We run contract paint shops and lease painting cells to other firms. We own the machines and pay for their repairs.
We need a floor-standing six-axis robot arm that carries a spray gun in solvent-paint booths. Our control cabinet already exists.

1. Volume is 300 arms a year, with a price aim of €18,000 each without the cabinet.
2. It carries 5 kg anywhere in its reach, with the centre of mass on the tool flange's axis and up to 50 mm in front of its face.
3. Reach is at least 1.1 m from the first axis to the wrist centre, and the arm turns at least ±150° on its foot.
4. The three main axes reach at least 160°/s and the wrist axes 320°/s. Repeatability is ±0.2 mm.
5. The wrist travels at least ±170° in roll, ±130° in bend and ±320° in twist, in any combination.
6. The tool flange follows ISO 9409-1-31.5-4-M5.
7. It stands on our four M8 floor anchors, on a rectangle of 542 × 466 mm. Its fixed parts stay within 700 × 600 mm of floor, and the whole weighs no more than 190 kg.
8. Nothing electrical in the arm may ignite solvent vapour, whether the power is on or off.
9. The cabinet gives six servo outputs at 200 V, 1.5 kW in all, with 24 V and 5 V supplies. It gives clean air at 0.5 bar through up to 20 m of 12 × 9 mm tube. A timer and two intrinsically safe inputs can hold every supply off.
10. The arm's own wiring must not hang in the overspray between its links. The outside is washed down with thinner, which must not get in.
11. After a weekend without power it restarts without being zeroed again.
12. A main axis driven into the end of its travel at full speed, loaded, must not break a main structural part.
13. Every motor can be reached with the arm standing in the booth.

**Design reasoning**

**What 5 kg at full stretch asks of each axis**

I set the shoulder 230 mm ahead of the turn axis, the lower arm at 520 mm, and the wrist centre 230 mm above and 445 mm ahead of the elbow. Straight out, the reach is 230 + 520 + √(230² + 445²) = 1,251 mm.

The worst static case is the arm level and straight. With estimated link masses and centres, the shoulder holds 9.81 × (23 × 0.30 + 17 × 0.77 + 8.5 × 1.05 + 5 × 1.20) ≈ 340 N m. The elbow holds 9.81 × (17 × 0.25 + 8.5 × 0.53 + 5 × 0.68) ≈ 120 N m. The turn axis lifts nothing, but swings about 47 kg m² of arm and load.

**Keeping sparks from the vapour**

Flameproof motors would each need a heavy housing, and all six ride on moving links. I use ordinary servos inside sealed castings and fill these with the cabinet's clean air. Four tubes take it to the far ends of the shoulder, elbow and rear motor bays and to the forearm's nose, and it flows back through the links to an exhaust valve that opens at 300 Pa.

A flow switch set at 60 l/min and a 50 Pa pressure switch use the two safe inputs. Ten minutes at 60 l/min is 600 l, more than six changes of the 90 l inside. The battery that keeps the encoders' turn counts stays live when the air is off, so it is a potted, intrinsically safe pack. Its board has two battery plugs, so a new pack goes on before the old one comes off.

**Where the wrist motors sit**

Motors in the wrist would need no long shafts. They would also put 2.7 kg half a metre out from the elbow and take live cables through the wrist joints. I put all three at the rear of the upper arm and drive forward through a roll tube, a bend tube and a twist shaft, one inside the other. No wire passes the wrist.

The price is bevel gearing. The bend's mitre pair has a 45 mm pitch circle and runs at 3,417 rpm, which is 8 m/s, so it is a ground Zerol pair. Shim packs set each pair's backlash to 0.05 to 0.12 mm.

The hand stands 163 mm to the side of the roll axis. At 137 mm its housing of 50 mm radius would pass the 81 mm radius roll flange with 6 mm to spare, but the forearm's lower corners lie 107 mm from the roll axis, and the rolled hand would overlap them by 20 mm. That would leave a barred zone, which the brief does not allow. At 163 mm the hand passes the corners too, with 6 mm to spare. With an estimated 3 kg of hand and head, the extra 26 mm add 9.81 × (5 + 3) × 0.026 ≈ 2 N m to the roll's load, which makes 20 N m.

**Drives**

| Axis | Motor | Total ratio | Holds | Rated / peak |
|---|---|---|---|---|
| Turn | 750 W | 145 | – | 265 / 660 N m |
| Shoulder | 1,300 W | 121 | 340 N m | 400 / 1,020 N m |
| Elbow | 400 W | 141 | 120 N m | 143 / 410 N m |
| Roll | 200 W | 76 | 20 N m | 25 / 56 N m |
| Bend | 100 W | 67 | 12 N m | 14.8 / 34 N m |
| Twist | 100 W | 50 | – | 5.4 / 18 N m |

The main axes use cycloidal reducers and the wrist uses strain wave units, all with their own main bearings. At peak torque the turn reaches full speed in about 0.25 s. Its bearings take 1,764 N m, against an estimated 1,540 N m of tilt at work.

The shoulder's eight M10 screws hold by friction: 8 × 32 kN × 0.15 × 45 mm = 1,730 N m, above the 1,020 N m peak. They stand on hardened washers in spot faces, because 32 kN already puts 146 MPa on the aluminium there.

**Getting the harness through the joints**

A motor on the turn axis would push the harness outside, into the overspray. I take a hollow reducer, set the motor 90 mm to the rear and drive through a 22 and 98 tooth pair. A tube of 48 mm bore then passes the 34 mm bundle.

A slack loop of about 1 m takes up the turn, so it twists 170° per metre each way. The shoulder's stretch is shorter and twists about 255° per metre, which calls for robot cable rated for 360°. At the elbow the harness bows through an acetal liner of 131 mm bore, on an estimated radius of 56 mm, or 7.5 motor cable diameters.

**Stopping a runaway axis**

Stretched out at 185°/s, the arm and load carry ½ × 47 × 3.23² ≈ 245 J into the turn's stop. Turret and rotor bring that to 280 J. A rubber pad with 21 mm of stroke would peak near 2 × 280 J / 21 mm = 27 kN. An S355 steel blade bends that far at an estimated 14 kN, so a tempered steel pin under the turret meets a blade in the base. The blade is left soft and comes out through the front hatch on four M8 screws.

The shoulder has a rubber pad for 235 J forward. To the rear, two bought dampers take 2 × 130 = 260 J against 210 J. A motor still pushing at its peak adds 1,020 × 16 / 161 ≈ 100 J, and the 310 J together are more than they take. Two pads serve the elbow.

**Castings, sheet and bar at 300 a year**

Apart from the bought drives, the price aim hangs on fifteen hollow links, housings and covers. Dies for shapes this large and this cored would not pay back at 300 a year, and milling them from solid wastes most of the metal. I sand-cast them in A356, heat-treated to T6, with general walls of 5 to 7 mm, and machine only seats, joint faces and holes. That asks for draft and for openings that carry the cores, and the covers close most of these openings.

- **Flat covers:** laser-cut 5052 sheet.
- **Wrist motors' mounts:** milled 6061.
- **Spur gears:** hobbed 42CrMo4.
- **Floor plate:** 19 mm S235, which carries the base's four M12 bolts to your M8 anchors.

**Thinner, assembly and service**

Most screwed covers seal on fluororubber, or on foam where the face is left as cast. The two cable covers carry the tracks of the joint seals, so they sit metal on metal with liquid sealant. A lip round the base's well stands in a groove of the turret, and a gutter drains what gets past.

The turret is built on its gear case and screwed to the base. The lower arm, upper arm and wrist follow. The harness goes in last but for the covers, tied at each joint's mid-travel. The turret cap opens motor 1, the left shoulder cover motor 2, the right elbow cover motor 3, and the rear cover motors 4 to 6.

**Check against the brief**

The sums that are still open hold up release.

1. Price: not costed; parts and labour have yet to be added up. Sand casting, flat sheet covers, bought drives and the renewable blade serve it.
2. Payload: met for torque on the estimated masses, as every axis holds it within its rating. At rest, load, hand and head tilt the bend's bearings with 9.81 × (5 × 0.20 + 3 × 0.15) ≈ 14 N m. The tilt in motion has still to be worked out and set against the bearings' rating. The link masses must be taken again from the pieces, which are over budget, and the torques and the turn's tilt reworked.
3. Reach and turn: met, 1,251 mm and ±170°.
4. Speed: met, 185°/s on the main axes and 360°/s or more at the wrist, with no motor above 4,700 rpm. Repeatability is to be tested.
5. Wrist travel: met. Each axis has more than is asked (±190°, ±145°, ±360°), and in any combination of them the hand clears the forearm's corners by 163 − 50 − 107 = 6 mm. With the arm folded, the controller bars some poses near the shoulder.
6. Flange: met, four M5 on 31.5 mm. The steel stub on it unscrews, and its 5 mm dowel stays in the face to locate the tool.
7. Anchors: met for place, four on 542 × 466 mm. Their pull at work and at the stops must be set against your anchors' rating. Fixed parts cover 614 × 514 mm: met. My mass budget is 156 kg with the plate. The pieces add up to about 170 kg, over the budget but within 190 kg: met.
8. Ignition safety: to be tested and certified. The battery keeps board and encoders live, so that whole circuit must be shown to be intrinsically safe.
9. Cabinet: the voltages and air connection fit. The motors' nameplates sum to 2.85 kW, so 1.5 kW holds only as an average over a painting cycle: to be tested. At its peak the shoulder alone gives 1,020 × 3.23 ≈ 3,290 W, so I have to ask whether your cabinet allows that. If not, the controller must limit acceleration. Air flow at 20 m is estimated at 100 l/min: to be tested.
10. Wiring inside: met, through bores of 48, 92 and 131 mm. Washing down: to be tested. The wrist joints have no seals in the model yet and need them, and the foam needs a grade that withstands thinner.
11. Restart: provided for by the battery, to be tested.
12. Stops: the shoulder needs rear dampers for 310 J, and the other stops' sums need the motors' push too. All are to be tested, as all forces are estimates. The wrist has software limits only.
13. Motor access: met. But the brakes sit in the motors, so the arm can fall when motor 2 or 3 comes out. The service manual must have it rested first, with the shoulder leant back to its dampers and the elbow bent down to its pad, where the arm's own weight holds both. An arm that cannot be driven there is slung from above before the motor is loosened.

The heavy bosses of the base, turret and lower arm may hide a small shrinkage void, so the first castings are to be X-rayed.

design.py (build123d, millimetres) builds the pieces and their assembly, and ends with product, the parts list, where each made piece names the folder of its shop programs. Part 1 of 5:

FILE: design.py
"""Six-axis spray-painting robot, 5 kg payload, air purged, on its floor plate."""

import math
from collections import namedtuple
from functools import cache

from build123d import *


# Each link has its own frame: x forward, y to the robot's left, z up.
# Outlines are corners (u, v) or (u, v, corner radius); turned profiles are (radius, height) likewise.

# ---- Axes
SHOULDER_X, SHOULDER_Z = 230, 522
LOWER_ARM = 520
ELBOW_RISE, FOREARM = 230, 445
WRIST_SIDE, WRIST_DROP = 163, 116  # to the side, the hand clears the forearm's lower corners by 6
POSE = {"turn": -3.5, "shoulder": -41.5, "elbow": 64.5, "roll": 0, "bend": 17, "twist": 0}
# The elbow's travel is between the two arms; with the shoulder's added it is -165 to 205 against the ground.
TRAVEL = {"turn": (-170, 170), "shoulder": (-65, 120), "elbow": (-100, 85), "roll": (-190, 190), "bend": (-145, 145), "twist": (-360, 360)}

# ---- Shared sizes
WALL, BASE_WALL, COVER_WALL = 7, 6, 5
GASKET_T, GAP = 1, 0.8  # a gasket as cut and as squeezed
FOAM_T, FOAM_GAP = 4.5, 3
THIN, SHEET, THICK = 1.9, 3.04, 9.53
PRINT = 14  # how far a room runs out of an opening, to carry its core
LEAD = 0.5  # lead-in chamfer
PLAY = {130: 0.03, 200: 0.06, 300: 0.14}  # off the diameter of a pilot of up to this size
TIGHT = 0.02  # off the bore that holds a dowel
BEARING_GRIP = 0.01  # off the bore that holds a bearing; half of it is added to its shaft
FLOAT, END_PLAY = 0.03, 0.5  # round and behind the outer ring of the bearing that does not locate its shaft
SPOT_FACE = 1.5  # cut from a cast wall under a washer or a screw's head
BREAK = 0.5  # chamfer on the cut edges that a hand meets
DIAMOND_LAND, DIAMOND_PLAY = 1, 0.01  # the two lands of a diamond pin, as in DIN 6321 C, and what g6 takes off its head
FAR = 600
PITCH = {3: 0.5, 4: 0.7, 5: 0.8, 6: 1, 8: 1.25, 10: 1.5, 12: 1.75}
CLEARANCE = {3: 3.4, 4: 4.5, 5: 5.5, 6: 6.6, 8: 9, 10: 11, 12: 13.5}
CAP_HEAD = {3: (5.5, 2.5), 4: (7, 3), 5: (8.5, 4), 6: (10, 5), 8: (13, 6), 10: (16, 8), 12: (18, 10)}  # ISO 4762: head, key
BUTTON_HEAD = {4: (7.6, 2.5), 5: (9.5, 3), 6: (10.5, 4)}  # ISO 7380: head, key
SUNK_HEAD = {4: (8.96, 2.5)}  # ISO 10642: head, key
Washer = namedtuple("Washer", "bore outside thick")
WASHERS = {5: Washer(5.3, 10, 1), 8: Washer(8.4, 16, 1.6), 10: Washer(10.5, 20, 2), 12: Washer(13, 24, 2.5)}  # ISO 7089
NUTS = {8: (13, 6.8)}  # ISO 4032: across flats, high
Thread = namedtuple("Thread", "d pitch length")
Key = namedtuple("Key", "width length depth")
SMALL_KEY, LARGE_KEY = Key(2, 10, 1.2), Key(3, 10, 1.8)  # DIN 6885 A, and how deep it lies in its shaft

# ---- Bought drive units
Reducer = namedtuple("Reducer", "flange thick circle screws body depth face output output_circle output_screws shaft ratio")
TURN_REDUCER = Reducer(222, 22, 204, 12, 182, 22, 44, 160, 134, 8, 68, 32.54)  # its bearings take 1764 N m; at work the arm tilts it with 1540 at most
SHOULDER_REDUCER = Reducer(190, 24, 175, 12, 160, 20, 45, 138, 90, 8, 34, 121)
ELBOW_REDUCER = Reducer(146, 20, 135, 12, 124, 20, 45, 104, 80, 8, 24, 141)
ROLL_REDUCER = Reducer(95, 8, 84, 12, 74, 25.5, 19, 62, 50, 8, 32, 50)
BEND_REDUCER = Reducer(84, 7, 74, 8, 64, 28, 20, 54, 38, 6, 24, 50)
TWIST_REDUCER = Reducer(70, 6, 60, 12, 52, 20, 11, 44, 30, 3, 11, 50)
PILOT = 3  # depth of the recess that centres a link on a reducer's output
Servo = namedtuple("Servo", "square flange circle spigot lip shaft reach key stator brake encoder")
SERVO_1300 = Servo(130, 12, 145, 110, 5, 22, 40, 6, 112, 44, 34)
SERVO_750 = Servo(80, 8, 90, 70, 3, 16, 40, 5, 100, 42, 28)
SERVO_400 = Servo(60, 6, 70, 50, 3, 14, 30, 5, 72, 34, 22)
SERVO_200 = Servo(60, 6, 70, 50, 3, 14, 30, 5, 54, 34, 22)
SERVO_100 = Servo(40, 5, 46, 30, 2.5, 8, 25, 3, 56, 32, 21)
PLUG = (12, 14, 16)  # a motor's plug: high, wide, long
ANGLED_PLUG_D, ANGLED_PLUG_BASE, ANGLED_PLUG_RISE, ANGLED_PLUG_LENGTH = 21, 23, 18, 56  # the shoulder motor's M17 power plug, which looks along the motor to its flange
Bearing = namedtuple("Bearing", "bore outside width")
B688, B608, B6804 = Bearing(8, 16, 5), Bearing(8, 22, 7), Bearing(20, 32, 7)
TUBE_SEAL, JOINT_SEAL, ELBOW_SEAL = Bearing(55, 70, 8), Bearing(100, 120, 12), Bearing(150, 170, 12)
Mitre = namedtuple("Mitre", "module teeth bore hub front back screw_at key_at key")  # lengths are measured from the cone's apex
SMALL_MITRE, LARGE_MITRE = Mitre(1, 20, 8, 16, 7, 21, 16.5, 14, SMALL_KEY), Mitre(1.5, 30, 20, 32, 18.5, 43, 38, 36, LARGE_KEY)
# Each mitre gear bears on a shoulder or an inner ring through a pack of shims, 0.4 to 1.6 thick in steps of 0.05. The packs are made up from the measured
# pieces, so that both apexes of a pair meet and it has 0.05 to 0.12 of backlash; the teeth's thrust keeps each gear on its pack
SHIM_PACK, SHIM_D = 1, {8: 10, 20: 23}
BELT_PITCH, BELT_WIDTH, BELT_BACK, BELT_LAND = 3, 9, 0.8, 0.38
MOTOR_PULLEY, TUBE_PULLEY, PULLEY_HUB, PULLEY_LENGTH = 24, 32, 7, 18
COUPLING_D, COUPLING_LENGTH = 20, 24

# ---- Floor plate
PLATE_T = 19.05
PLATE = [(280, 257, 3), (-320, 257, 3), (-320, -257, 3), (280, -257, 3)]
SPARE_HOLES, SPARE_D = [(251, -115), (251, 0), (251, 115), (128, -229), (128, 229)], 13
STUDS, STUD_LENGTH = [(x, y) for x in (251, -291) for y in (-233, 233)], 55
BASE_BOLTS = [(x, y) for x in (152, -222) for y in (-185, 185)]

# ---- Base
BASE_R, BASE_FLANK = 207, 96  # the flanks leave the round front at this angle
HOOD = [(-130, 196, 12), (-316, 113, 12), (-334, 62, 40)]
HOOD_COVER_X, HOOD_COVER_Z, HOOD_COVER_BEND = (-50, 202), (28, 236), 4  # the sheet round the entry, from the hood's right corner to the rear
HOOD_OPENING = [(22, 0), (181, 0), (181, 215, 12), (22, 215, 12)]
HOOD_SCREW_X, HOOD_SCREW_Z = (-35, 191), (45, 226)
BASE_EAVE, BASE_TOP, BASE_DRAFT, BASE_CHAMFER = 240, 266, 4, 24
FOOT, FOOT_T = [(186, 144, 8), (186, 196, 8), (172, 210, 8), (-246, 210, 10), (-246, 130, 8)], 24
LID_RECESS, LID_SEAT, LID_D, LID_CIRCLE, LID_HOLE = 232, 12, 226, 208, 186
WELL_R, GUTTER_Z, DECK_Z, DECK_T, DECK_D, DECK_HOLE = 165, 206, 212, 16, 172, 100
DECK_RIB, DECK_RIBS = [(80, 200), (170, 160), (205, 160), (255, BASE_TOP), (80, BASE_TOP)], 8
DRAIN_ANGLE, DRAIN_FALL, DRAIN_RUN = 55, 5, (-14, 46)  # from the well's gutter out through the left of the round front
LIP_R, LIP_TOP = 171, 271  # a lip round the well stands in a groove of the turret and keeps thinner out
POST_ANGLE, POST_R, POST_T, LOOP_R, LOOP_Z = 60, (120, 168), 14, 135, 95  # the post on which the harness's slack loop begins
COVER_R, COVER_ANGLE, COVER_Z = 209, 39, (18, 222)
COVER_SCREW_ANGLE, COVER_SCREW_Z = 35.5, (30, 210)
COVER_BOSS, SMALL_BOSS = 12, 8
HATCH_ANGLE, HATCH_Z = 31, (44, 196)
ENTRY_AT, ENTRY_ANGLE = (-212, -130, 126), -114
ENTRY_SIZE, ENTRY_RIM = (150, 170), 18
POWER_SOCKET_AT, SIGNAL_SOCKET_AT, SWITCH_SOCKET_AT = (-24, 34), (28, -36), (40, 52)
Shell = namedtuple("Shell", "barrel rear hole side square")
POWER_SHELL, SIGNAL_SHELL = Shell(57.15, 52.4, 53, 63.5, 49.23), Shell(44.45, 41.3, 42, 50.8, 39.67)  # MIL-DTL-5015, shells 36 and 28
AIR_AT, EXHAUST_AT, EXHAUST_BORE, SWITCH_AT = (36, 16), (-36, -46), 14, (-18, -12)
SWITCH_SOCKET_THREAD = Thread(12, 1, 10)  # IEC 61076-2-101
AIR_THREAD, EXHAUST_THREAD, SWITCH_THREAD = Thread(16, 1.5, 18), Thread(20, 1.5, 18), Thread(10, 1, 10)  # ISO 261 fine threads
SUPPLY_TUBE, SUPPLY_BORE = 12, 9  # of the purge air
BOARD_SIZE, BOARD_HOLES, BOARD_T, STANDOFF = (110, 70), (100, 60), 1.6, 12
ENCODER_PLUGS, SIGNAL_PLUG = [(x, y) for y in (24, -24) for x in (-26, 0, 26)], (-42, 0)
BATTERY_PLUGS = [(44, 7), (44, -7)]  # a new pack goes on the free plug before the old one comes off, so the encoders keep their counts
BATTERY_AT, BATTERY_SIZE, BATTERY_SCREWS = (70, 0), (20, 58, 20), 68  # on the lid, behind the hatch

# ---- Turn drive
CASE_Z, CASE_D, CASE_CIRCLE, CASE_PILOT = 256, 322, 304, 284
GEAR_Z, GEAR_WIDTH, GEAR_WEB, GEAR_ROOM, GEAR_ROOF, TURN_MOTOR_Z = 286, 16, 8, 156, 306, 326
TURN_MODULE, TURN_PINION, TURN_GEAR = 1.5, 22, 98
TURN_MOTOR_X = -TURN_MODULE * (TURN_PINION + TURN_GEAR) / 2
CASE_BONDS, TURN_INLET, TURN_VENT = [(42, 42), (42, -42)], (-25, 66), (-25, -66)
COLLAR_D, COLLAR_CIRCLE, COLLAR_BORE, COLLAR_PILOT = 82, 71, 59, 2
TUBE_BORE, TUBE_FLANGE, TUBE_FLANGE_T, TUBE_CIRCLE, TUBE_PILOT, TUBE_LENGTH = 48, 96, 6, 86, 5, 112
TUBE_SEAL_Z = 314  # the seal's lip looks down to the grease, and runs 7 below the tube's end
O_RING, O_RING_SEAT = 2.5, (74.4, 1.9)  # its cord, and its recess in the reducer's face

# ---- Hard stops. Each is met about a degree past the end of the range.
# Stretched out with 5 kg at full speed, links, rotors and weight bring 280 J to the turn's stop, 235 J to the shoulder's forward stop,
# 210 J to its rear stop and 42 J to the elbow's.
# The turn's: a padded pin of tempered steel meets a mild steel blade in the well, which bends 21 under 14 kN; the pin's seat bears 95 MPa.
# The blade is screwed under the well's floor behind the front hatch, and is drawn down to be looked at or renewed.
TURN_STOP_R, BLADE_R, BLADE_ANGLE = 123, 128, -22.5
STOP_PIN_D, STOP_PIN_GRIP, STOP_PIN_LENGTH, STOP_PIN_TIP, STOP_PIN_PRESS, STOP_RING_D = 20, 46, 17, 16, 0.04, 24
STOP_BLADE, BLADE_Z, BLADE_EDGE, BLADE_ROOT = (28, 15), (183, 250), 2, 3
BLADE_FLANGE, BLADE_FLANGE_T, BLADE_CIRCLE, BLADE_PILOT, BLADE_PILOT_T, BLADE_PLAY, BLADE_POST, BLADE_BOSS = 80, 12, 65, 48, 4, 0.2, 38, 98
PAD_T = 12
STOP_PAD_T, STOP_PAD_Y, STOP_PAD_ANGLES, STOP_POCKET, STOP_BACKING = 15, (-33, 37), (230.5, 254.5), 3, 10
BUFFER_D, BUFFER_H, BUFFER_BULGE, BUFFER_STUD, BUFFER_Z, BUFFERS = 40, 35, 50, Thread(8, PITCH[8], 12), 161, [(-38, 0), (28, 0)]
REAR_STOP, REAR_ROOM = -65.5, -71  # the shoulder's angle where the buffers are met, and up to which turret and cap are clear
ELBOW_PAD, ELBOW_PAD_R, ELBOW_PAD_ANGLES = (28, 30), 89, (108, -123)
DOG_R, DOG_Y, DOG_ANGLE = (76, 89), -8, 12

# ---- Zero marks. At zero a 6 key drops into a pair of slots across each main joint, and two drilled dots line up across each wrist joint.
ZERO_SLOT, ZERO_DOT = (6, 16), (2, 1.5)

# ---- Turret
TURRET_Z, TURRET_TOP, TURRET_R = 268, 522, 184
TURRET_PROFILE = [(0, TURRET_Z), (180, TURRET_Z), (TURRET_R, 506, 6), (173, TURRET_TOP), (0, TURRET_TOP)]
LIP_GROOVE, LIP_GROOVE_DEPTH = (WELL_R - 4, LIP_R + 3), LIP_TOP + 2 - TURRET_Z
BRACKET, BRACKET_Y = [(30, 514), (230, 514), (262, 396), (160, 325, 30), (30, 325)], (52, 160)
DRUM_R, DRUM_Y, DRUM_MOUTH = 135, (47, 173), 112
SHOULDER_SEAT, SHOULDER_WEB, SHOULDER_MOTOR_Y = 87, 100, 122
SWING_R, SWING_Y = 152, 73  # room for the lower arm and its stop lug
LEDGE_Y, LEDGE_Z = -112, 455
TAIL_WINDOW = [(28, -122, 8), (-52, -122, 8), (-52, -149, 8), (28, -149, 8)]
TAIL_SCREWS, TAIL_FRONT = [(-15, -161), (-66, -159), (-114, -130)], 85
TAIL_SEAT, TAIL_DOWELS, TAIL_PAD = LEDGE_Y - 1, [(-98, 470), (60, 470)], 15  # two dowelled pads centre the cable cover on the shoulder
CAP_R, CAP_HALF, CAP_FRONT, CAP_BROW, CAP_TOP, CAP_RIM = 171, 101, 18, -10, 560, 20
CAP_SCREWS = [(x, y) for x in (-98, -38) for y in (-93, 93)]
EYES = [(38, -97), (38, 97)]  # lift it on its floor plate, or with the shoulder at -60 and the elbow at 80: then it hangs upright
FLANGE_T = 10  # of a cast cover, under its screws
MOTOR_COVER = [(0, DRUM_Y[1] + GAP), (DRUM_R, DRUM_Y[1] + GAP), (131, 322, 10), (90, 343, 30), (0, 343)]
GROOVE_CIRCLE, GROOVES, GROOVE_START = 246, 8, 5
CABLE_COVER_Y = (-92, -169)
CABLE_COVER = [(0, CABLE_COVER_Y[0]), (DRUM_R, CABLE_COVER_Y[0]), (134, -146, 6), (111, CABLE_COVER_Y[1]), (0, CABLE_COVER_Y[1])]
TAIL = [(LEDGE_Y - 2, LEDGE_Z), (CABLE_COVER_Y[1], LEDGE_Z), (CABLE_COVER_Y[1], 502), (-146, 525, 5), (LEDGE_Y - 2, 525, 4)]
SLEEVE_SEAT, SLEEVE_BORE, SLEEVE_GRIP, SLEEVE_TRACK, SLEEVE_PRESS, SEAL_SHOULDER = 98, 92, 9, 15, 0.1, 114
SHOULDER_INLET = (-74, 0)  # for grease, under the motor

# ---- Lower arm and elbow
HUB_Y, HUB_WALL, HUB_BLEND = (-90, 45), 15, 9
STOP_LUG, LUG_ANGLES = [(DRUM_R - 1, -38), (146, -22, 8), (146, 24, 8), (DRUM_R - 1, 44)], (20, 110)
BEAM = [(82, 70, 16), (-62, 70, 16), (-62, -79, 16), (82, -79, 22)]
SCOOP = [(170, 83, 14), (330, 73, 28), (490, 56, 34)]  # in the front face, for the folded forearm: z, floor x, half width
SCOOP_Y = 8
BACK_HOLLOW_DEPTH = 12  # in the back, for the turret's cap while the rear buffers give way
BACK_HOLLOW = [(BEAM[1][0] + depth, *rest) for depth, *rest in ((-4, 188), (BACK_HOLLOW_DEPTH, 219, 20), (BACK_HOLLOW_DEPTH, 270, 40), (-4, 326))]
BEAM_STEP = [(HUB_Y[1], 0), (HUB_Y[1], 132), (72, 168), (90, 168), (90, 0)]  # its left side is bevelled back over the drum
BEAM_END = 414  # of its left half, under the upper arm's lug
BEAM_BEVEL = [(60, BEAM_END + 4), (86, BEAM_END - 29), (86, BEAM_END + 4)]  # clears that lug while the elbow's pad gives way
HOSE_HOLES = [(36, 254), (-24, 254)]
ELBOW_R, BARREL_Y, BARREL_MOUTH = 99, (-82, 20), 80
ELBOW_SEAT, ELBOW_MOTOR_Y = -20, -52
ELBOW_INLET = (0, -39)  # for grease, beside the motor
# Grease goes in on the motor's side of the shoulder and elbow reducers, and the old grease leaves through the middle of their outputs.
# A groove under each output leads it, between two screws, to a drilling in a rib and a sunk plug in the link's rim
HUB_OUTLET_ANGLE, EAR_OUTLET_ANGLE, OUTLET_RIB, PLUG_THREAD = 202.5, 247.5, 18, Thread(10, 1, 8)
OUTLET_WIDTH, OUTLET_DEPTH, OUTLET_LAND, OUTLET_BORE = 10, 8, 5, 8
DOME = [(0, BARREL_Y[0] - GAP), (ELBOW_R, BARREL_Y[0] - GAP), (97, -176, 36), (45, -198, 110), (0, -198)]
DOME_TAIL, DOME_TAIL_Y = [(40, -50), (44, -108, 8), (81, -165, 6), (50, -185, 30), (3, -187, 40), (-72, -128, 30), (-84, -40)], -143
DOME_TAIL_ROOF = [(0, 0), (194, 0), (194, -120), (138, DOME_TAIL_Y, 10), (0, DOME_TAIL_Y)]
DOME_CIRCLE, DOME_ANGLES, DOME_TAIL_SCREW = 180, (15, 85, 143, 250, 310), (14, -177)
DOME_WINDOW = [(24, -114, 10), (-30, -114, 10), (-10, -152, 10), (40, -152, 10)]
PAD_Y, LOBE_EAVE, LOBE_TOP = 86, 111, 139
LOBE = [(0, PAD_Y), (101, PAD_Y), (100, 120, 22), (74, LOBE_TOP), (0, LOBE_TOP)]
LOBE_TAIL, LOBE_CHAMFER = [(76, -10), (61, -160, 46), (28, -188, 46), (-28, -188, 46), (-61, -160, 46), (-76, -10)], 38
LOBE_SCREWS = [(55, -116), (48, -155), (-48, -155), (-55, -116)]
LOBE_DOWELS = [(52, -135), (-52, -135)]  # centre the cable cover on the elbow
LOBE_WINDOW = [(32, -120, 10), (-32, -120, 10), (-28, -168, 12), (28, -168, 12)]
# The harness crosses the elbow aslant, in one long bow through a wide sleeve. A liner with rounded mouths stands proud of the sleeve and the seal's boss
ELBOW_SLEEVE_SEAT, ELBOW_SLEEVE_BORE, ELBOW_SLEEVE_PRESS, ELBOW_SEAL_SHOULDER = 148, 143, 0.15, 164
LINER_BORE, LINER_FLANGE, LINER_PROUD, LINER_PLAY = 131, 148, 4, 0.2
LINER_BEAD, LINER_BEAD_LENGTH = 0.5, 3  # snaps out behind the sleeve

# ---- Upper arm, from the roll axis above the elbow
CASING_REAR, CASING_HALF, CASING_TOP, CASING_BOTTOM, CASING_CHAMFER = -15, 105, 72, -115, 27
CASING = [(-80, CASING_TOP), (233, CASING_TOP), (233, -39), (150, CASING_BOTTOM), (-80, CASING_BOTTOM)]
CHEEK = [(-70, 30), (228, 30), (228, -41), (97, -161), (-70, -82)]
CASING_SECTION = [(CASING_HALF - CASING_CHAMFER, CASING_TOP, 10), (CASING_HALF, CASING_TOP - CASING_CHAMFER, 10),
                  (CASING_HALF, CASING_BOTTOM + CASING_CHAMFER, 10), (CASING_HALF - CASING_CHAMFER, CASING_BOTTOM, 10)]
CASING_RIM = 12
EAR_R, EAR_Y, EAR_WALL = 95, (22, 84), 13
EAR_RELIEF, EAR_RELIEF_DEPTH = (66, 91), 2  # the ear is faced inside and outside this sunk ring, on which its dog stands
NECK = [(-78, -190), (-6, -122, 20), (-6, -85), (120, -85), (92, -140, 30), (90, -230)]
NOSE_SECTION = [(42, 64, 8), (72, 24, 20), (72, -79, 6), (65, -86, 6)]
NOSE_END, NOSE_WALL, NOSE_BORE = 298, 18, 76
SIDE_COVER = [(80, 33, 4), (199, 33, 4), (199, -26, 4), (140, -80, 4), (80, -80, 4)]
SIDE_SCREWS, SIDE_RIM = [(90, 24), (186, 24), (184, -29), (90, -70)], 17
FLANK_SCREW = [(58, -80)]
TOP_PAD, TOP_PLATE = 73, [(215, 73, 3), (134, 73, 3), (134, -73, 3), (215, -73, 3)]
TOP_WINDOW = [(198, 48, 10), (156, 48, 10), (156, -48, 10), (198, -48, 10)]
STRIP = [(153, 73, 2), (134, 73, 2), (134, -73, 2), (153, -73, 2)]
STRIP_SCREWS, TOP_SCREWS = [(144, -64), (144, 64)], [(206, -62), (206, 62)]
TOP_BOSS_X, TOP_BOSS_D = 84, 44
REAR_SIDE = [(0, 90), (-99, 70, 70), (-126, 44, 20), (-148, 8, 12), (-148, -92, 12), (-112, -130), (0, -130)]
REAR_SCOOP, REAR_SCOOP_HALF = [(-18, 73), (-160, 38)], 54
REAR_TAPER, REAR_END = 5, -160
REAR_SCREWS = [(95, 22), (95, -55), (0, -105), (-95, -55), (-95, 22)]
HOUSING_END, ROLL_SEAT = 356, 341
HOUSING_SCREWS, POCKET_LENGTH = [(64, -8), (-64, -8), (47, 44), (-47, 44), (36, -77), (-36, -77)], 34
FOREARM_HOLES = (290, 322)
HOUSING_DOWELS = [(-58, -50), (58, -50)]
SMALL_PLATE, SMALL_SCREWS = [(346, -28, 5), (301, -28, 5), (301, -74, 5), (346, -74, 5)], [(307, -38), (307, -64)]
SMALL_WINDOW = [(338, -48, 6), (316, -48, 6), (316, -64, 6), (338, -64, 6)]

# ---- Wrist drives in the upper arm
MOTOR_PLATE_X, MOTOR_PLATE_T, MOTOR_PLATE_SIZE, MOTOR_PLATE_SCREWS = 50, 9.53, (172, 94), (146, 78)
MOTOR_PLATE_DOWELS = [(59, 39), (59, -39)]
ROLL_TUBE_X, ROLL_HUB, ROLL_HUB_PLAY = 60, 19, 0.05
ROLL_MODULE, ROLL_PINION, ROLL_GEAR, ROLL_GEAR_WIDTH, ROLL_GEAR_HUB, ROLL_PINION_HUB = 1, 42, 64, 9, 45, 26
ROLL_MOTOR_Y, BEND_MOTOR_Y = ROLL_MODULE * (ROLL_PINION + ROLL_GEAR) / 2, -60
# The roll's spur pair runs in a case packed with grease, which a narrow gap round the gear's hub keeps in. The motor comes out to the rear with its pinion.
ROLL_CASE = [(-41, -47, 10), (85, -22, 6), (85, 22, 6), (-41, 47, 10)]
ROLL_CASE_T, ROLL_CASE_DEPTH, ROLL_CASE_ROOMS, ROLL_CASE_GAP, ROLL_CASE_SCREWS = 26, 22, (68, 47), 0.5, [(-34, -28), (-34, 28), (79, -16), (79, 16)]
LOW_BRIDGE, HIGH_BRIDGE, BRIDGE_SIZE, BRIDGE_SPAN, BRIDGE_WEB, BRIDGE_SCREWS = 28, 62, (42, 68), 46, 6, (0, 57)
PULLEY_X, COUPLING_X = 20, -8
BELT_TAKE_UP = 3  # the bend motor's bridge slides in slots to tension its belt
ROLL_TUBE_D, ROLL_TUBE_BORE, ROLL_TUBE_SEAT, ROLL_TUBE_END, ROLL_STUB = 38.1, 30, 37, 314, 18
BEND_TUBE_D, BEND_TUBE_BORE, BEND_TUBE_X = 22.225, 14, 18
SHAFT_D, TWIST_SHAFT_X = 9.525, 5
# The lathe takes 300, so the front ends of the bend tube and the twist shaft are pressed-in stubs
BEND_STUB_X, SPLICE_D, SPLICE_LENGTH, SPLICE_PRESS = 308, 18, 20, 0.055
TWIST_STUB_X, PIN_D, PIN_LENGTH = 275, 6, 16

# ---- What holds the harness on both sides of a joint
BUNDLES = (17, 13, 11)  # its radius at the turn axis, beyond the shoulder motor, and beyond the elbow motor
BOW_R, BOW_Y, BOW_RISE = 68, -143, 10  # in the shoulder's cable cover it rises at this angle, and turns onto the axis in one wide bow
CLAMP_WIDTH, CLAMP_FOOT, CLAMP_TONGUE, CLAMP_BEND, CLAMP_SLOT, CLAMP_SCREWS = 26, 28, 44, 2, (11, 22), 13
CLAMP_Z, CLAMP_Y = TURN_MOTOR_Z, 5  # the brackets' bosses on the turn gear case and in the lower arm's hub
TIE_Z, TIE_WIDTH, TIE_T, TIE_NOTCH = 36, 4.8, 1.2, 3
SADDLE_REACH, SADDLE_END = 52, 6  # from a flat saddle's screws to its tie, and beyond both
LOBE_SADDLE_Y, LOBE_SADDLE_Z, PLATE_SADDLE_AT, SADDLE_SLANT = 127, -149, (44, -40), 5
GROMMET_T, GROMMET_SQUEEZE, GROMMET_SLIT = 8, 1, 0.5
TAIL_HOLE, TAIL_HOLE_AT, LOBE_HOLE, LOBE_HOLE_AT = (71, 9), (-12, -141), (22, 25), (0, -147)
LUG_T, LOCK_T, LUG_BARREL = 0.8, 0.6, (16, 0, 2.8)

# ---- Wrist, from the crossing of axes 4 and 5
RING_X, RING_R, RING_PILOT, RING_NOSE = (-88, -69), 81, 70, 40
WRIST_R, WRIST_BEND_R, SEAM_Y, SEAM_ROOM = 63, 75, -62, 130
WRIST_CONE = [(0, RING_X[1]), (80, RING_X[1]), (79, -62, 4), (63, -47, 40), (49, -20), (0, -20)]
WRIST_CIRCLE, WRIST_ANGLES = 144, (40, 90, 130, 230, 270, 320)
WRIST_DOWEL = [(66, 0)]
SIDE_SEAT_ANGLES, SIDE_SEAT = WRIST_ANGLES[2:4], (5, 9)  # the bend stands over these screws, so their seats are slots milled from the rim: width, flat
GREASE_PAD_AT, GREASE_PLUGS, DRAIN_Y = (-25, -23), [(-8, 0), (8, 0)], -50
BEND_SEAT, BEND_NOSE = -72, 88
LEG_R, LEG_Z, LEG_WALL = 50, -65, 12
HEAD_RECESS, HEAD_WALL = 92, 10
HEAD_COVER_AT, HEAD_COVER_TILT = (0, -181, 3), 38
ROUND_COVER_OUT, ROUND_COVER_TILT, ROUND_COVER_D, ROUND_COVER_CIRCLE, ROUND_WINDOW = 25, 52, 84, 73, 62
HEAD_COVER, HEAD_COVER_SCREWS, HEAD_WINDOW = (86, 94), (74, 82), (64, 76)
CARTRIDGE_D, CARTRIDGE_COLLAR, CARTRIDGE_COLLAR_T = 24, 30, 3
LEG_SCREWS, LEG_DOWEL = [(-5, 22), (-5, -22), (-24, 11), (-24, -11)], [(26, 0)]
YELLOW_X, YELLOW_FLANGE, YELLOW_FLANGE_T, YELLOW_D, YELLOW_CIRCLE, YELLOW_PILOT, TWIST_SEAT = 44, 86, 4, 68, 77, 62, 65
TOOL_FACE, TOOL_D = 86, 46
TOOL_SPIGOT, TOOL_SPIGOT_LENGTH, TOOL_CIRCLE, TOOL_RECESS = 40, 6, 31.5, 20  # ISO 9409-1-31.5-4-M5
STUB_T, STUB_D, STUB_LENGTH = 4, 13, 32


# ---- Planes and patterns

def level(z, x=0, y=0):
    """Plane with (x, y) that looks up."""
    return Plane((x, y, z), (1, 0, 0), (0, 0, 1))


def side(y, x=0, z=0):
    """Plane with (x, z) that looks to the robot's right."""
    return Plane((x, y, z), (1, 0, 0), (0, -1, 0))


def across(x, y=0, z=0):
    """Plane with (y, z) that looks forward."""
    return Plane((x, y, z), (0, 1, 0), (1, 0, 0))


def axle(y=0, x=0, z=0):
    """Plane with (z, x) that looks to the robot's left."""
    return Plane((x, y, z), (0, 0, 1), (0, 1, 0))


def polar(radius, angle):
    return radius * math.cos(math.radians(angle)), radius * math.sin(math.radians(angle))


def radial(radius, angle, z):
    """Plane that looks away from the z axis."""
    return Plane((*polar(radius, angle), z), (*polar(1, angle + 90), 0), (*polar(1, angle), 0))


def ring(circle, count, start=0):
    return [polar(circle / 2, start + 360 * k / count) for k in range(count)]


def corners(size, *radius):
    return [(u * size[0] / 2, v * size[1] / 2, *radius) for u, v in ((1, 1), (-1, 1), (-1, -1), (1, -1))]


def pilot(d):
    """The diameter that slides into a seat."""
    return d - next(play for size, play in PLAY.items() if d <= size)


def both_sides(half):
    """A section from its left half."""
    return half + [(-u, *rest) for u, *rest in reversed(half)]


# ---- The links' frames, and the seats of the drives
FLIP = Rot(180, 0, 0)
X, Y, Z = Vector(1, 0, 0), Vector(0, 1, 0), Vector(0, 0, 1)
BASE = Pos(0, 0, PLATE_T) * Rot(0, 0, -90)
TURRET = BASE * Rot(0, 0, POSE["turn"])
SHOULDER = TURRET * Pos(SHOULDER_X, 0, SHOULDER_Z)
LOWER = SHOULDER * Rot(0, POSE["shoulder"], 0)
ELBOW = LOWER * Pos(0, 0, LOWER_ARM)
UPPER = ELBOW * Rot(0, POSE["elbow"], 0) * Pos(0, 0, ELBOW_RISE)
WRIST = UPPER * Pos(FOREARM, 0, 0) * Rot(POSE["roll"], 0, 0)
HEAD = WRIST * Rot(0, POSE["bend"], 0)
KNEE = HEAD * Pos(0, -WRIST_SIDE, 0)
HAND = KNEE * Pos(0, 0, -WRIST_DROP)
TOOL = HAND * across(0).location

DRUM_AXIS, BARREL_AXIS, EAR_AXIS = axle(0, SHOULDER_X, SHOULDER_Z), axle(0, 0, LOWER_ARM), axle(0, 0, -ELBOW_RISE)
ENTRY_FACE = Plane(ENTRY_AT, (*polar(1, ENTRY_ANGLE + 90), 0), (*polar(1, ENTRY_ANGLE), 0))
HEAD_FACE = Plane(HEAD_COVER_AT, (1, 0, 0), (0, *polar(1, 180 - HEAD_COVER_TILT)))
TWIST_FACE = Plane((0, 0, 0), (0, 1, 0), (-1, 0, -math.tan(math.radians(ROUND_COVER_TILT)))).offset(ROUND_COVER_OUT)
ELBOW_PAD_FACES = [Plane(BARREL_AXIS.location * radial(ELBOW_PAD_R, angle, DOG_Y - 2 + ELBOW_PAD[1] / 2).location * FLIP) for angle in ELBOW_PAD_ANGLES]
POST_FACE = Plane(Rot(0, 0, POST_ANGLE) * side(0, LOOP_R, LOOP_Z).location)
DRAIN_AXIS = Plane(radial(WELL_R - 5, DRAIN_ANGLE, GUTTER_Z + 4).location * Rot(DRAIN_FALL, 0, 0))
BASE_HALF = [(*polar(BASE_R / math.cos(math.radians(BASE_FLANK / 2)), BASE_FLANK / 2), BASE_R - 1), *HOOD]
GREASE_PAD = Plane(Pos(*GREASE_PAD_AT, WRIST_R) * Rot(0, 0, 45))
PLATE_BACK = MOTOR_PLATE_X - MOTOR_PLATE_T
LEG_TOP = WRIST_DROP + LEG_Z
HEAD_SEAT = BEND_SEAT - BEND_REDUCER.face
FRONT_BEARING_X = FOREARM - LARGE_MITRE.back - B6804.width


def on(frame, plane, lift=0):
    return frame * plane.offset(lift).location


def into_flank(front, rear):
    """The way into the base's drafted right flank between two corners of its plan."""
    way = Vector(rear[0] - front[0], front[1] - rear[1]).normalized()
    return (way.cross(Z) - Z * BASE_DRAFT / (BASE_EAVE - 4)).normalized()


def beam_back(shoulder):
    """The lower arm's back at the buffers, in the turret's frame, looking into the arm."""
    return Plane(Pos(SHOULDER_X, 0, SHOULDER_Z) * Rot(0, shoulder, 0) * across(BEAM[1][0], 0, BUFFER_Z).location)


def meshing(gear, mate, frame, toward):
    """The place of a bevel gear whose shaft runs from the apex toward one side: its mate's mirror image, turned by half a tooth."""
    mate, axis = Plane(mate), (frame * Pos(toward)).position - frame.position
    normal = (mate.z_dir - axis).normalized()
    return Plane(mate.origin, mate.x_dir - normal * 2 * mate.x_dir.dot(normal), axis).location * Rot(0, 0, 180 / gear.teeth)


def outward(plane, radius, angle):
    """The plane moved out along a ray, with x along it."""
    return Plane(plane.location * Rot(0, 0, angle) * Pos(radius, 0))


def key_floor(radius, z):
    """Plane along a shaft that looks out along the shaft's x."""
    return Plane((radius, 0, z), Z, X)


INTO_FLANK, INTO_HOOD = into_flank(*BASE_HALF[:2]), into_flank(*HOOD[:2])
HOOD_ANGLE = INTO_FLANK.get_angle(INTO_HOOD)
HOOD_FACE = Plane((HOOD[0][0], -HOOD[0][1], 0), INTO_HOOD.cross(INTO_FLANK).cross(INTO_HOOD), INTO_HOOD)
FLANK_FACE = Plane(HOOD_FACE.location * Rot(0, HOOD_ANGLE, 0))
STOP_PIN_AXIS, BLADE_SEAT = outward(level(CASE_Z), TURN_STOP_R, BLADE_ANGLE + 180), outward(level(BLADE_Z[0]), BLADE_R, BLADE_ANGLE)
BUFFER_FACE = beam_back(REAR_STOP).offset(-BUFFER_H)
ENTRY = on(BASE, ENTRY_FACE, GAP + THICK)
POWER_SOCKET, SIGNAL_SOCKET = ENTRY * Pos(*POWER_SOCKET_AT, GAP), ENTRY * Pos(*SIGNAL_SOCKET_AT, GAP)
BOARD = on(BASE, level(LID_SEAT - GAP + STANDOFF))
BATTERY = on(BASE, level(LID_SEAT - GAP, *BATTERY_AT))
DISTRIBUTOR, FLOW_SWITCH, PRESSURE_SWITCH = [ENTRY * Pos(*spot, -THICK) * FLIP for spot in (AIR_AT, EXHAUST_AT, SWITCH_AT)]
STOP_PIN = on(TURRET, STOP_PIN_AXIS) * FLIP
REDUCER_1 = on(TURRET, level(CASE_Z)) * FLIP * Rot(0, 0, 15)
REDUCER_2 = on(SHOULDER, axle(SHOULDER_SEAT)) * FLIP
REDUCER_3 = on(ELBOW, axle(ELBOW_SEAT))
REDUCER_4 = on(UPPER, across(ROLL_SEAT))
REDUCER_5 = on(WRIST, side(BEND_SEAT))
REDUCER_6 = on(TOOL, level(TWIST_SEAT))
OUTPUT_1 = on(BASE, level(CASE_Z)) * FLIP
OUTPUT_2 = on(LOWER, axle(SHOULDER_SEAT)) * FLIP
OUTPUT_3 = on(UPPER, EAR_AXIS, ELBOW_SEAT)
OUTPUT_5 = on(HEAD, side(BEND_SEAT))
MOTOR_1 = on(TURRET, level(TURN_MOTOR_Z, TURN_MOTOR_X)) * FLIP * Rot(0, 0, -90)
MOTOR_2 = on(SHOULDER, axle(SHOULDER_MOTOR_Y)) * FLIP * Rot(0, 0, 90)
MOTOR_3 = on(ELBOW, axle(ELBOW_MOTOR_Y)) * Rot(0, 0, 180)
MOTOR_4 = on(UPPER, across(PLATE_BACK, ROLL_MOTOR_Y)) * Rot(0, 0, -90)
MOTOR_5 = on(UPPER, across(PLATE_BACK - LOW_BRIDGE, BEND_MOTOR_Y)) * Rot(0, 0, -90)
MOTOR_6 = on(UPPER, across(PLATE_BACK - HIGH_BRIDGE)) * Rot(0, 0, -90)

# Bevel gears stand on their cone's apex, with the keyway toward x
FIRST_MITRE = WRIST * Plane((0, 0, 0), Y, -X).location
BEND_MITRES = [FIRST_MITRE, meshing(LARGE_MITRE, FIRST_MITRE, WRIST, -Y)]
TWIST_MITRES = [FIRST_MITRE, meshing(SMALL_MITRE, FIRST_MITRE, WRIST, -Y)]
for shaft_span, onward in ((WRIST_SIDE, -Z), (WRIST_DROP, X)):
    TWIST_MITRES.append(TWIST_MITRES[-1] * Pos(0, 0, shaft_span) * FLIP)
    TWIST_MITRES.append(meshing(SMALL_MITRE, TWIST_MITRES[-1], HEAD, onward))

# Ball bearings, sealed on both sides: the body of the inner ring, the body of the outer ring, the place
BEARINGS = {
    "6804": [("bend tube", "upper arm", on(UPPER, across(MOTOR_PLATE_X - B6804.width))),
             ("bend tube", "roll tube", on(UPPER, across(ROLL_TUBE_X))),
             ("bend tube", "wrist", on(UPPER, across(FRONT_BEARING_X)))],
    "688": [("twist shaft", "bend tube", on(UPPER, across(BEND_TUBE_X))),
            ("twist shaft", "bend tube", on(WRIST, across(-SMALL_MITRE.back - B688.width))),
            ("cross shaft", "bend input", on(WRIST, side(-SMALL_MITRE.back))),
            ("drop shaft", "head", on(KNEE, level(-SMALL_MITRE.back - B688.width))),
            ("drop shaft", "head", on(HAND, level(SMALL_MITRE.back)))],
    "608": [("cross shaft", "head", on(KNEE, axle(SMALL_MITRE.back)))],
}
# Servo motors by their watts: the body of the case, the body of the rotor, the place
SERVOS = {
    750: [("turret", "turn rotor", MOTOR_1)],
    1300: [("turret", "shoulder rotor", MOTOR_2)],
    400: [("lower arm", "elbow rotor", MOTOR_3)],
    200: [("upper arm", "roll rotor", MOTOR_4)],
    100: [("upper arm", "bend rotor", MOTOR_5), ("upper arm", "twist shaft", MOTOR_6)],
}
SQUEEZE, FOAM_SQUEEZE = (GAP - GASKET_T) / 2, (FOAM_GAP - FOAM_T) / 2
NOSE_HALF = NOSE_SECTION[1][0]
HUB_FLOOR, EAR_FLOOR = HUB_Y[1] - PILOT - HUB_WALL - SPOT_FACE, EAR_Y[0] + PILOT + EAR_WALL + SPOT_FACE
# The axis in the floor of the pilot, looking to the reducer and with x along the groove; the groove's length; the radius of the rim
Outlet = namedtuple("Outlet", "floor run rim")
OUTLETS = {"Lower arm": Outlet(outward(axle(HUB_Y[1] - PILOT), 0, HUB_OUTLET_ANGLE), (SHOULDER_REDUCER.output - OUTLET_WIDTH) / 2 - OUTLET_LAND, DRUM_R),
           "Upper arm": Outlet(Plane(outward(EAR_AXIS.offset(EAR_Y[0] + PILOT), 0, EAR_OUTLET_ANGLE).location * FLIP), (ELBOW_REDUCER.output - OUTLET_WIDTH) / 2 - OUTLET_LAND, EAR_R)}
OUTLET_MOUTHS = {piece: Plane(row.floor.location * across(row.rim, 0, -OUTLET_DEPTH).location) for piece, row in OUTLETS.items()}
CLAMPS = [("base", on(BASE, POST_FACE) * Rot(0, 0, -90) * Pos(BUNDLES[0], 0)),
          ("turret", on(TURRET, level(CLAMP_Z, BUNDLES[0]))),
          ("lower arm", on(LOWER, side(CLAMP_Y)) * Rot(0, 0, -90) * Pos(BUNDLES[1], 0))]
# A saddle lies on its xy face and points along x to the elbow, with the harness on top
SADDLES = [("lower arm", on(ELBOW, side(LOBE_SADDLE_Y, 0, LOBE_SADDLE_Z)) * Rot(0, 0, 90 + SADDLE_SLANT)),
           ("upper arm", on(UPPER, across(PLATE_BACK, *PLATE_SADDLE_AT)) * FLIP * Rot(0, 0, 90 - SADDLE_SLANT))]
# The earth wire comes to each of these pieces on one lug and leaves all but the last on another, each under a screw of its own: body, face, (x, y, angle) of the lugs
BONDS = {"Entry plate": ("base", ENTRY * Pos(0, 0, -THICK) * FLIP, [(14, -54, 90), (12, -14, 90)]),
         "Base": ("base", on(BASE, POST_FACE), [(23, -43, 0), (23, -29, 90)]),
         "Turn gear case": ("turret", on(TURRET, level(GEAR_ROOF + WALL)), [(x, y, -math.copysign(45, y)) for x, y in CASE_BONDS]),
         "Lower arm": ("lower arm", on(LOWER, side(HUB_FLOOR)), [(22, 0, 110), (-22, 0, 70)]),
         "Motor plate": ("upper arm", on(UPPER, across(PLATE_BACK)) * FLIP, [(-30, 40, 90)])}
EARTH_POINTS = [(body, face * Pos(x, y) * Rot(0, 0, angle)) for body, face, lugs in BONDS.values() for x, y, angle in lugs]
# The slots for the zero key: the plane at the slot's inner end, and the depth. The turn's and the elbow's lie at the rear
ZERO_SLOTS = {
    "Base": [(outward(level(BASE_TOP), LIP_R + 7, 180), 2)],
    "Turret": [(outward(Plane(level(TURRET_Z).location * FLIP), LIP_R, 180), 3), (outward(side(DRUM_Y[0], SHOULDER_X, SHOULDER_Z), DRUM_R - 1, 0), 10)],
    "Lower arm": [(outward(axle(HUB_Y[1]), DRUM_R - 1, 90), 10), (outward(BARREL_AXIS.offset(BARREL_Y[1]), EAR_R - 2, 270), 6)],
    "Upper arm": [(outward(side(EAR_Y[0], 0, -ELBOW_RISE), EAR_R - 2, 180), 5)],
}
# Cut faces whose outer edge is broken: the plane, looking out of the metal, and for a round rim its radius and arc
Rim = namedtuple("Rim", "plane radius angles", defaults=[None, (0, 360)])
RIMS = {
    "Floor plate": {"the top": Rim(level(PLATE_T))},
    "Base": {"the underside": Rim(level(0).reverse())},
    "Turret": {"the ledge": Rim(level(LEDGE_Z), TURRET_R - 1, (221, 296))},
    "Shoulder cable cover": {"the inner face": Rim(DRUM_AXIS.offset(CABLE_COVER_Y[0]), DRUM_R), "the sole": Rim(level(LEDGE_Z).reverse(), TURRET_R, (112, 143))},
    "Lower arm": {"the hub's right face": Rim(side(HUB_Y[0]), DRUM_R), "the hub's left face": Rim(axle(HUB_Y[1]), DRUM_R, (40, 329)),
                  "the motor cover's seat": Rim(side(BARREL_Y[0])), "the barrel's rim": Rim(BARREL_AXIS.offset(BARREL_Y[1]), ELBOW_R, (-140, 140)),
                  "the cable cover's pad": Rim(axle(PAD_Y))},
    "Elbow cable cover": {"the inner face": Rim(side(PAD_Y))},
    "Roll flange": {"the front face": Rim(level(RING_X[1]), RING_R)},
    "Wrist body": {"the seam": Rim(side(SEAM_Y), WRIST_R, (-120, 120))},
    "Bending head": {"the bend face": Rim(axle(SEAM_Y - 1), WRIST_R), "the leg's face": Rim(level(LEG_Z, 0, -WRIST_SIDE).reverse(), LEG_R, (-45, 225))},
    "Yellow ring": {"the flange": Rim(level(YELLOW_X + YELLOW_FLANGE_T), YELLOW_FLANGE / 2)},
}
# Each piece's copies: body and place
PLACES = {
    "Floor plate": [("base", on(BASE, level(-PLATE_T)))],
    "Anchor stud": [("base", on(BASE, level(STUD_LENGTH - PLATE_T, *spot))) for spot in STUDS],
    "Anchor nut": [("base", on(BASE, level(0, *spot))) for spot in STUDS],
    "Base washer": [("base", on(BASE, level(FOOT_T, *spot))) for spot in BASE_BOLTS],
    "Base": [("base", BASE)],
    "Base cover": [("base", BASE)],
    "Base cover gasket": [("base", BASE)],
    "Hood cover": [("base", on(BASE, HOOD_FACE))],
    "Base lid": [("base", on(BASE, level(LID_SEAT - GAP - SHEET)))],
    "Base lid gasket": [("base", on(BASE, level(LID_SEAT - GAP), SQUEEZE))],
    "Entry plate": [("base", on(BASE, ENTRY_FACE, GAP))],
    "Entry gasket": [("base", on(BASE, ENTRY_FACE, SQUEEZE))],
    "Power socket": [("base", POWER_SOCKET)],
    "Signal socket": [("base", SIGNAL_SOCKET)],
    "Power socket gasket": [("base", ENTRY * Pos(*POWER_SOCKET_AT, SQUEEZE))],

    "Socket gasket": [("base", ENTRY * Pos(*SIGNAL_SOCKET_AT, SQUEEZE))],
    "Switch socket": [("base", ENTRY * Pos(*SWITCH_SOCKET_AT))],
    "Air fitting": [("base", ENTRY * Pos(*AIR_AT))],
    "Air distributor": [("base", DISTRIBUTOR)],
    "Exhaust valve": [("base", ENTRY * Pos(*EXHAUST_AT))],
    "Flow switch": [("base", FLOW_SWITCH)],
    "Pressure switch": [("base", PRESSURE_SWITCH)],
    "Backup battery": [("base", BATTERY)],
    "Backup board": [("base", BOARD)],
    "Standoff": [("base", BOARD * Pos(*spot, -STANDOFF)) for spot in corners(BOARD_HOLES)],
    "Cable clamp bracket": CLAMPS,
    "Long cable tie": CLAMPS[:2],
    "Short cable tie": CLAMPS[2:],
    "Cable saddle": SADDLES,
    "Elbow cable tie": [(body, place * Pos(SADDLE_REACH - TIE_Z, 0, SHEET) * Rot(0, 90, 0)) for body, place in SADDLES],
    "Earth lock washer": EARTH_POINTS,
    "Earth lug": [(body, place * Pos(0, 0, LOCK_T)) for body, place in EARTH_POINTS],
    "Shoulder cable grommet": [("turret", on(TURRET, level(LEDGE_Z - GROMMET_T - LEAD)))],
    "Elbow cable grommet": [("lower arm", on(ELBOW, side(PAD_Y - GROMMET_T)))],
    "Harness tube": [("base", on(BASE, level(DECK_Z)))],
    "Tube O ring": [("base", on(BASE, level(DECK_Z + O_RING_SEAT[1] / 2)))],
    "Turn reducer output": [("base", OUTPUT_1)],
    "Turn reducer case": [("turret", REDUCER_1)],
    "Turn reducer input": [("turn input", REDUCER_1)],
    "Turn gear": [("turn input", on(TURRET, level(GEAR_Z)))],
    "Turn pinion": [("turn rotor", on(TURRET, level(GEAR_Z - 1, TURN_MOTOR_X)) * Rot(0, 0, 90))],
    "Turn gear case": [("turret", TURRET)],
    "Tube seal": [("turret", on(TURRET, level(TUBE_SEAL_Z + TUBE_SEAL.width)) * FLIP)],
    "Grease nipple": [("turret", on(TURRET, level(GEAR_ROOF + WALL, *TURN_INLET))), ("turret", on(SHOULDER, axle(SHOULDER_MOTOR_Y)) * Pos(*SHOULDER_INLET)),
                      ("lower arm", on(ELBOW, axle(ELBOW_MOTOR_Y)) * FLIP * Pos(*ELBOW_INLET))],
    "Grease plug": [("lower arm", on(LOWER, OUTLET_MOUTHS["Lower arm"], -LEAD)), ("upper arm", on(UPPER, OUTLET_MOUTHS["Upper arm"], -LEAD))],
    "Turret": [("turret", TURRET)],
    "Turret cap": [("turret", TURRET)],
    "Cap gasket": [("turret", on(TURRET, level(TURRET_TOP), SQUEEZE))],
    "Eye bolt": [("turret", on(TURRET, level(TURRET_TOP, *spot))) for spot in EYES],
    "Stop pin": [("turret", STOP_PIN)],
    "Stop ring": [("turret", STOP_PIN * Pos(0, 0, STOP_PIN_LENGTH - PAD_T))],
    "Stop blade": [("base", on(BASE, BLADE_SEAT))],
    "Stop pad": [("turret", TURRET)],
    "Rear buffer": [("turret", on(TURRET, BUFFER_FACE) * Pos(*spot)) for spot in BUFFERS],
    "Elbow stop pad": [("lower arm", on(LOWER, face)) for face in ELBOW_PAD_FACES],
    "Shoulder motor cover": [("turret", SHOULDER)],
    "Shoulder gasket": [("turret", on(SHOULDER, axle(DRUM_Y[1]), SQUEEZE))],
    "Shoulder cable cover": [("turret", TURRET)],
    "Seal sleeve": [("turret", on(SHOULDER, axle(CABLE_COVER_Y[0])))],
    "Joint seal": [("lower arm", on(LOWER, axle(HUB_Y[0])))],
    "Shoulder reducer case": [("turret", REDUCER_2)],
    "Shoulder reducer output": [("lower arm", OUTPUT_2)],
    "Shoulder reducer input": [("shoulder rotor", MOTOR_2)],
    "Lower arm": [("lower arm", LOWER)],
    "Elbow motor cover": [("lower arm", ELBOW)],
    "Dome gasket": [("lower arm", on(ELBOW, side(BARREL_Y[0]), SQUEEZE))],
    "Elbow cable cover": [("lower arm", ELBOW)],
    "Elbow seal sleeve": [("lower arm", on(ELBOW, side(PAD_Y)))],
    "Harness liner": [("lower arm", on(ELBOW, side(PAD_Y)))],
    "Elbow seal": [("upper arm", on(UPPER, EAR_AXIS, EAR_Y[1]) * FLIP)],
    "Elbow reducer case": [("lower arm", REDUCER_3)],
    "Elbow reducer output": [("upper arm", OUTPUT_3)],
    "Elbow reducer input": [("elbow rotor", MOTOR_3)],
    "Upper arm": [("upper arm", UPPER)],
    "Rear cover": [("upper arm", UPPER)],
    "Rear gasket": [("upper arm", on(UPPER, across(CASING_REAR - GAP), SQUEEZE))],
    "Side cover": [("upper arm", on(UPPER, side(y))) for y in (-CASING_HALF - GAP, CASING_HALF + GAP + THIN)],
    "Side gasket": [("upper arm", on(UPPER, side(y), SQUEEZE)) for y in (-CASING_HALF, CASING_HALF + GAP)],
    "Top plate": [("upper arm", on(UPPER, level(TOP_PAD + GAP)))],
    "Top gasket": [("upper arm", on(UPPER, level(TOP_PAD), SQUEEZE))],
    "Hose strip": [("upper arm", on(UPPER, level(TOP_PAD + GAP + SHEET)))],
    "Forearm housing": [("upper arm", UPPER)],
    "Forearm plate": [("upper arm", on(UPPER, side(y))) for y in (-NOSE_HALF, NOSE_HALF + THIN)],
    "Forearm gasket": [("upper arm", on(UPPER, side(y), FOAM_SQUEEZE)) for y in (FOAM_GAP - NOSE_HALF, NOSE_HALF)],
    "Motor plate": [("upper arm", on(UPPER, across(PLATE_BACK)))],
    "Bend motor bridge": [("upper arm", on(UPPER, across(PLATE_BACK - LOW_BRIDGE, BEND_MOTOR_Y)))],
    "Twist motor bridge": [("upper arm", on(UPPER, across(PLATE_BACK - HIGH_BRIDGE)))],
    "Motor washer": [("upper arm", MOTOR_4 * Pos(*spot, -SERVO_200.flange) * FLIP) for spot in ring(SERVO_200.circle, 4, 45)]
                    + [("upper arm", on(UPPER, across(MOTOR_PLATE_X, BEND_MOTOR_Y)) * Pos(*spot)) for spot in corners(BRIDGE_SCREWS)[1:3]],
    "Roll pinion": [("roll rotor", MOTOR_4 * Pos(0, 0, ROLL_TUBE_X + ROLL_GEAR_WIDTH + 1 - PLATE_BACK) * FLIP)],
    "Roll gear": [("roll tube", on(UPPER, across(ROLL_TUBE_X)))],
    "Roll gear case": [("upper arm", on(UPPER, across(MOTOR_PLATE_X)))],
    "Bearing spacer": [("bend tube", on(UPPER, across(MOTOR_PLATE_X)))],
    "Roll tube": [("roll tube", on(UPPER, across(ROLL_TUBE_X)))],
    "Roll reducer case": [("upper arm", REDUCER_4)],
    "Roll reducer output": [("wrist", REDUCER_4)],
    "Roll reducer input": [("roll tube", REDUCER_4)],
    "Motor pulley": [("bend rotor", on(UPPER, across(PULLEY_X, BEND_MOTOR_Y)) * Rot(0, 0, -90))],
    "Tube pulley": [("bend tube", on(UPPER, across(PULLEY_X)) * Rot(0, 0, 180))],
    "Belt": [("upper arm", on(UPPER, across(PULLEY_X + PULLEY_HUB + 1)))],
    "Bend tube": [("bend tube", on(UPPER, across(BEND_TUBE_X)) * Rot(0, 0, 180))],
    "Bend stub": [("bend tube", on(UPPER, across(BEND_STUB_X)))],
    "Coupling": [("twist shaft", on(UPPER, across(COUPLING_X)) * Rot(0, 0, -90))],
    "Twist shaft": [("twist shaft", on(UPPER, across(TWIST_SHAFT_X)) * Rot(0, 0, -90))],
    "Twist stub": [("twist shaft", on(UPPER, across(TWIST_STUB_X)))],
    "Roll flange": [("wrist", on(WRIST, across(0)))],
    "Wrist body": [("wrist", WRIST)],
    "Bend bevel gear": list(zip(("bend tube", "bend input"), BEND_MITRES)),
    "Twist bevel gear": list(zip(("twist shaft", "cross shaft", "cross shaft", "drop shaft", "drop shaft", "twist input"), TWIST_MITRES)),
    "Bend reducer case": [("wrist", REDUCER_5)],
    "Bend reducer output": [("head", OUTPUT_5)],
    "Bend reducer input": [("bend input", BEND_MITRES[1] * Pos(0, 0, -BEND_SEAT))],
    "Cross shaft": [("cross shaft", TWIST_MITRES[1] * Pos(0, 0, SMALL_MITRE.front))],
    "Bending head": [("head", HEAD)],
    "Bearing sleeve": [("head", on(HAND, level(SMALL_MITRE.back)))],
    "Drop shaft": [("drop shaft", TWIST_MITRES[4] * Pos(0, 0, SMALL_MITRE.front))],
    "Twist housing": [("head", HAND)],
    "Head cover": [("head", on(HEAD, HEAD_FACE, GAP))],
    "Head gasket": [("head", on(HEAD, HEAD_FACE, SQUEEZE))],
    "Round cover": [("head", on(HAND, TWIST_FACE, GAP))],
    "Round gasket": [("head", on(HAND, TWIST_FACE, SQUEEZE))],
    "Yellow ring": [("head", TOOL)],
    "Twist reducer case": [("head", REDUCER_6)],
    "Twist reducer output": [("flange", REDUCER_6)],
    "Twist reducer input": [("twist input", TWIST_MITRES[5] * Pos(0, 0, TWIST_SEAT))],
    "Tool flange": [("flange", TOOL)],
    "Tool stub": [("flange", on(TOOL, level(TOOL_FACE)))],
}
for axis, gear in (("Bend", LARGE_MITRE), ("Twist", SMALL_MITRE)):
    PLACES[f"{axis} gear shims"] = [(body, place * Pos(0, 0, gear.back - SHIM_PACK)) for body, place in PLACES[f"{axis} bevel gear"]]
for size, rows in BEARINGS.items():
    PLACES[f"Bearing {size} inner"] = [(inner, place) for inner, outer, place in rows]
    PLACES[f"Bearing {size} outer"] = [(outer, place) for inner, outer, place in rows]
for watts, rows in SERVOS.items():
    PLACES[f"Servo {watts} rotor"] = [(rotor, place) for case, rotor, place in rows]
    for part in ("stator", "brake", "encoder"):
        PLACES[f"Servo {watts} {part}"] = [(case, place) for case, rotor, place in rows]


def copy_of(name):
    """Body and place of "Piece-2", or of a piece's first copy."""
    piece, _, number = name.partition("-")
    return PLACES[piece][int(number or 1) - 1]


# Every hub of the wrist drives is keyed; its set screw only holds it along the shaft. The tubes' walls are too thin for the DIN 6885 keys of their
# diameters, so they take the 3 x 3 key, and their hubs are broached or ordered with a keyway 3 P9 wide and 1.5 deep
Keyway = namedtuple("Keyway", "shaft key d at")
MITRE_KEY_AT = SMALL_MITRE.key_at - SMALL_MITRE.front
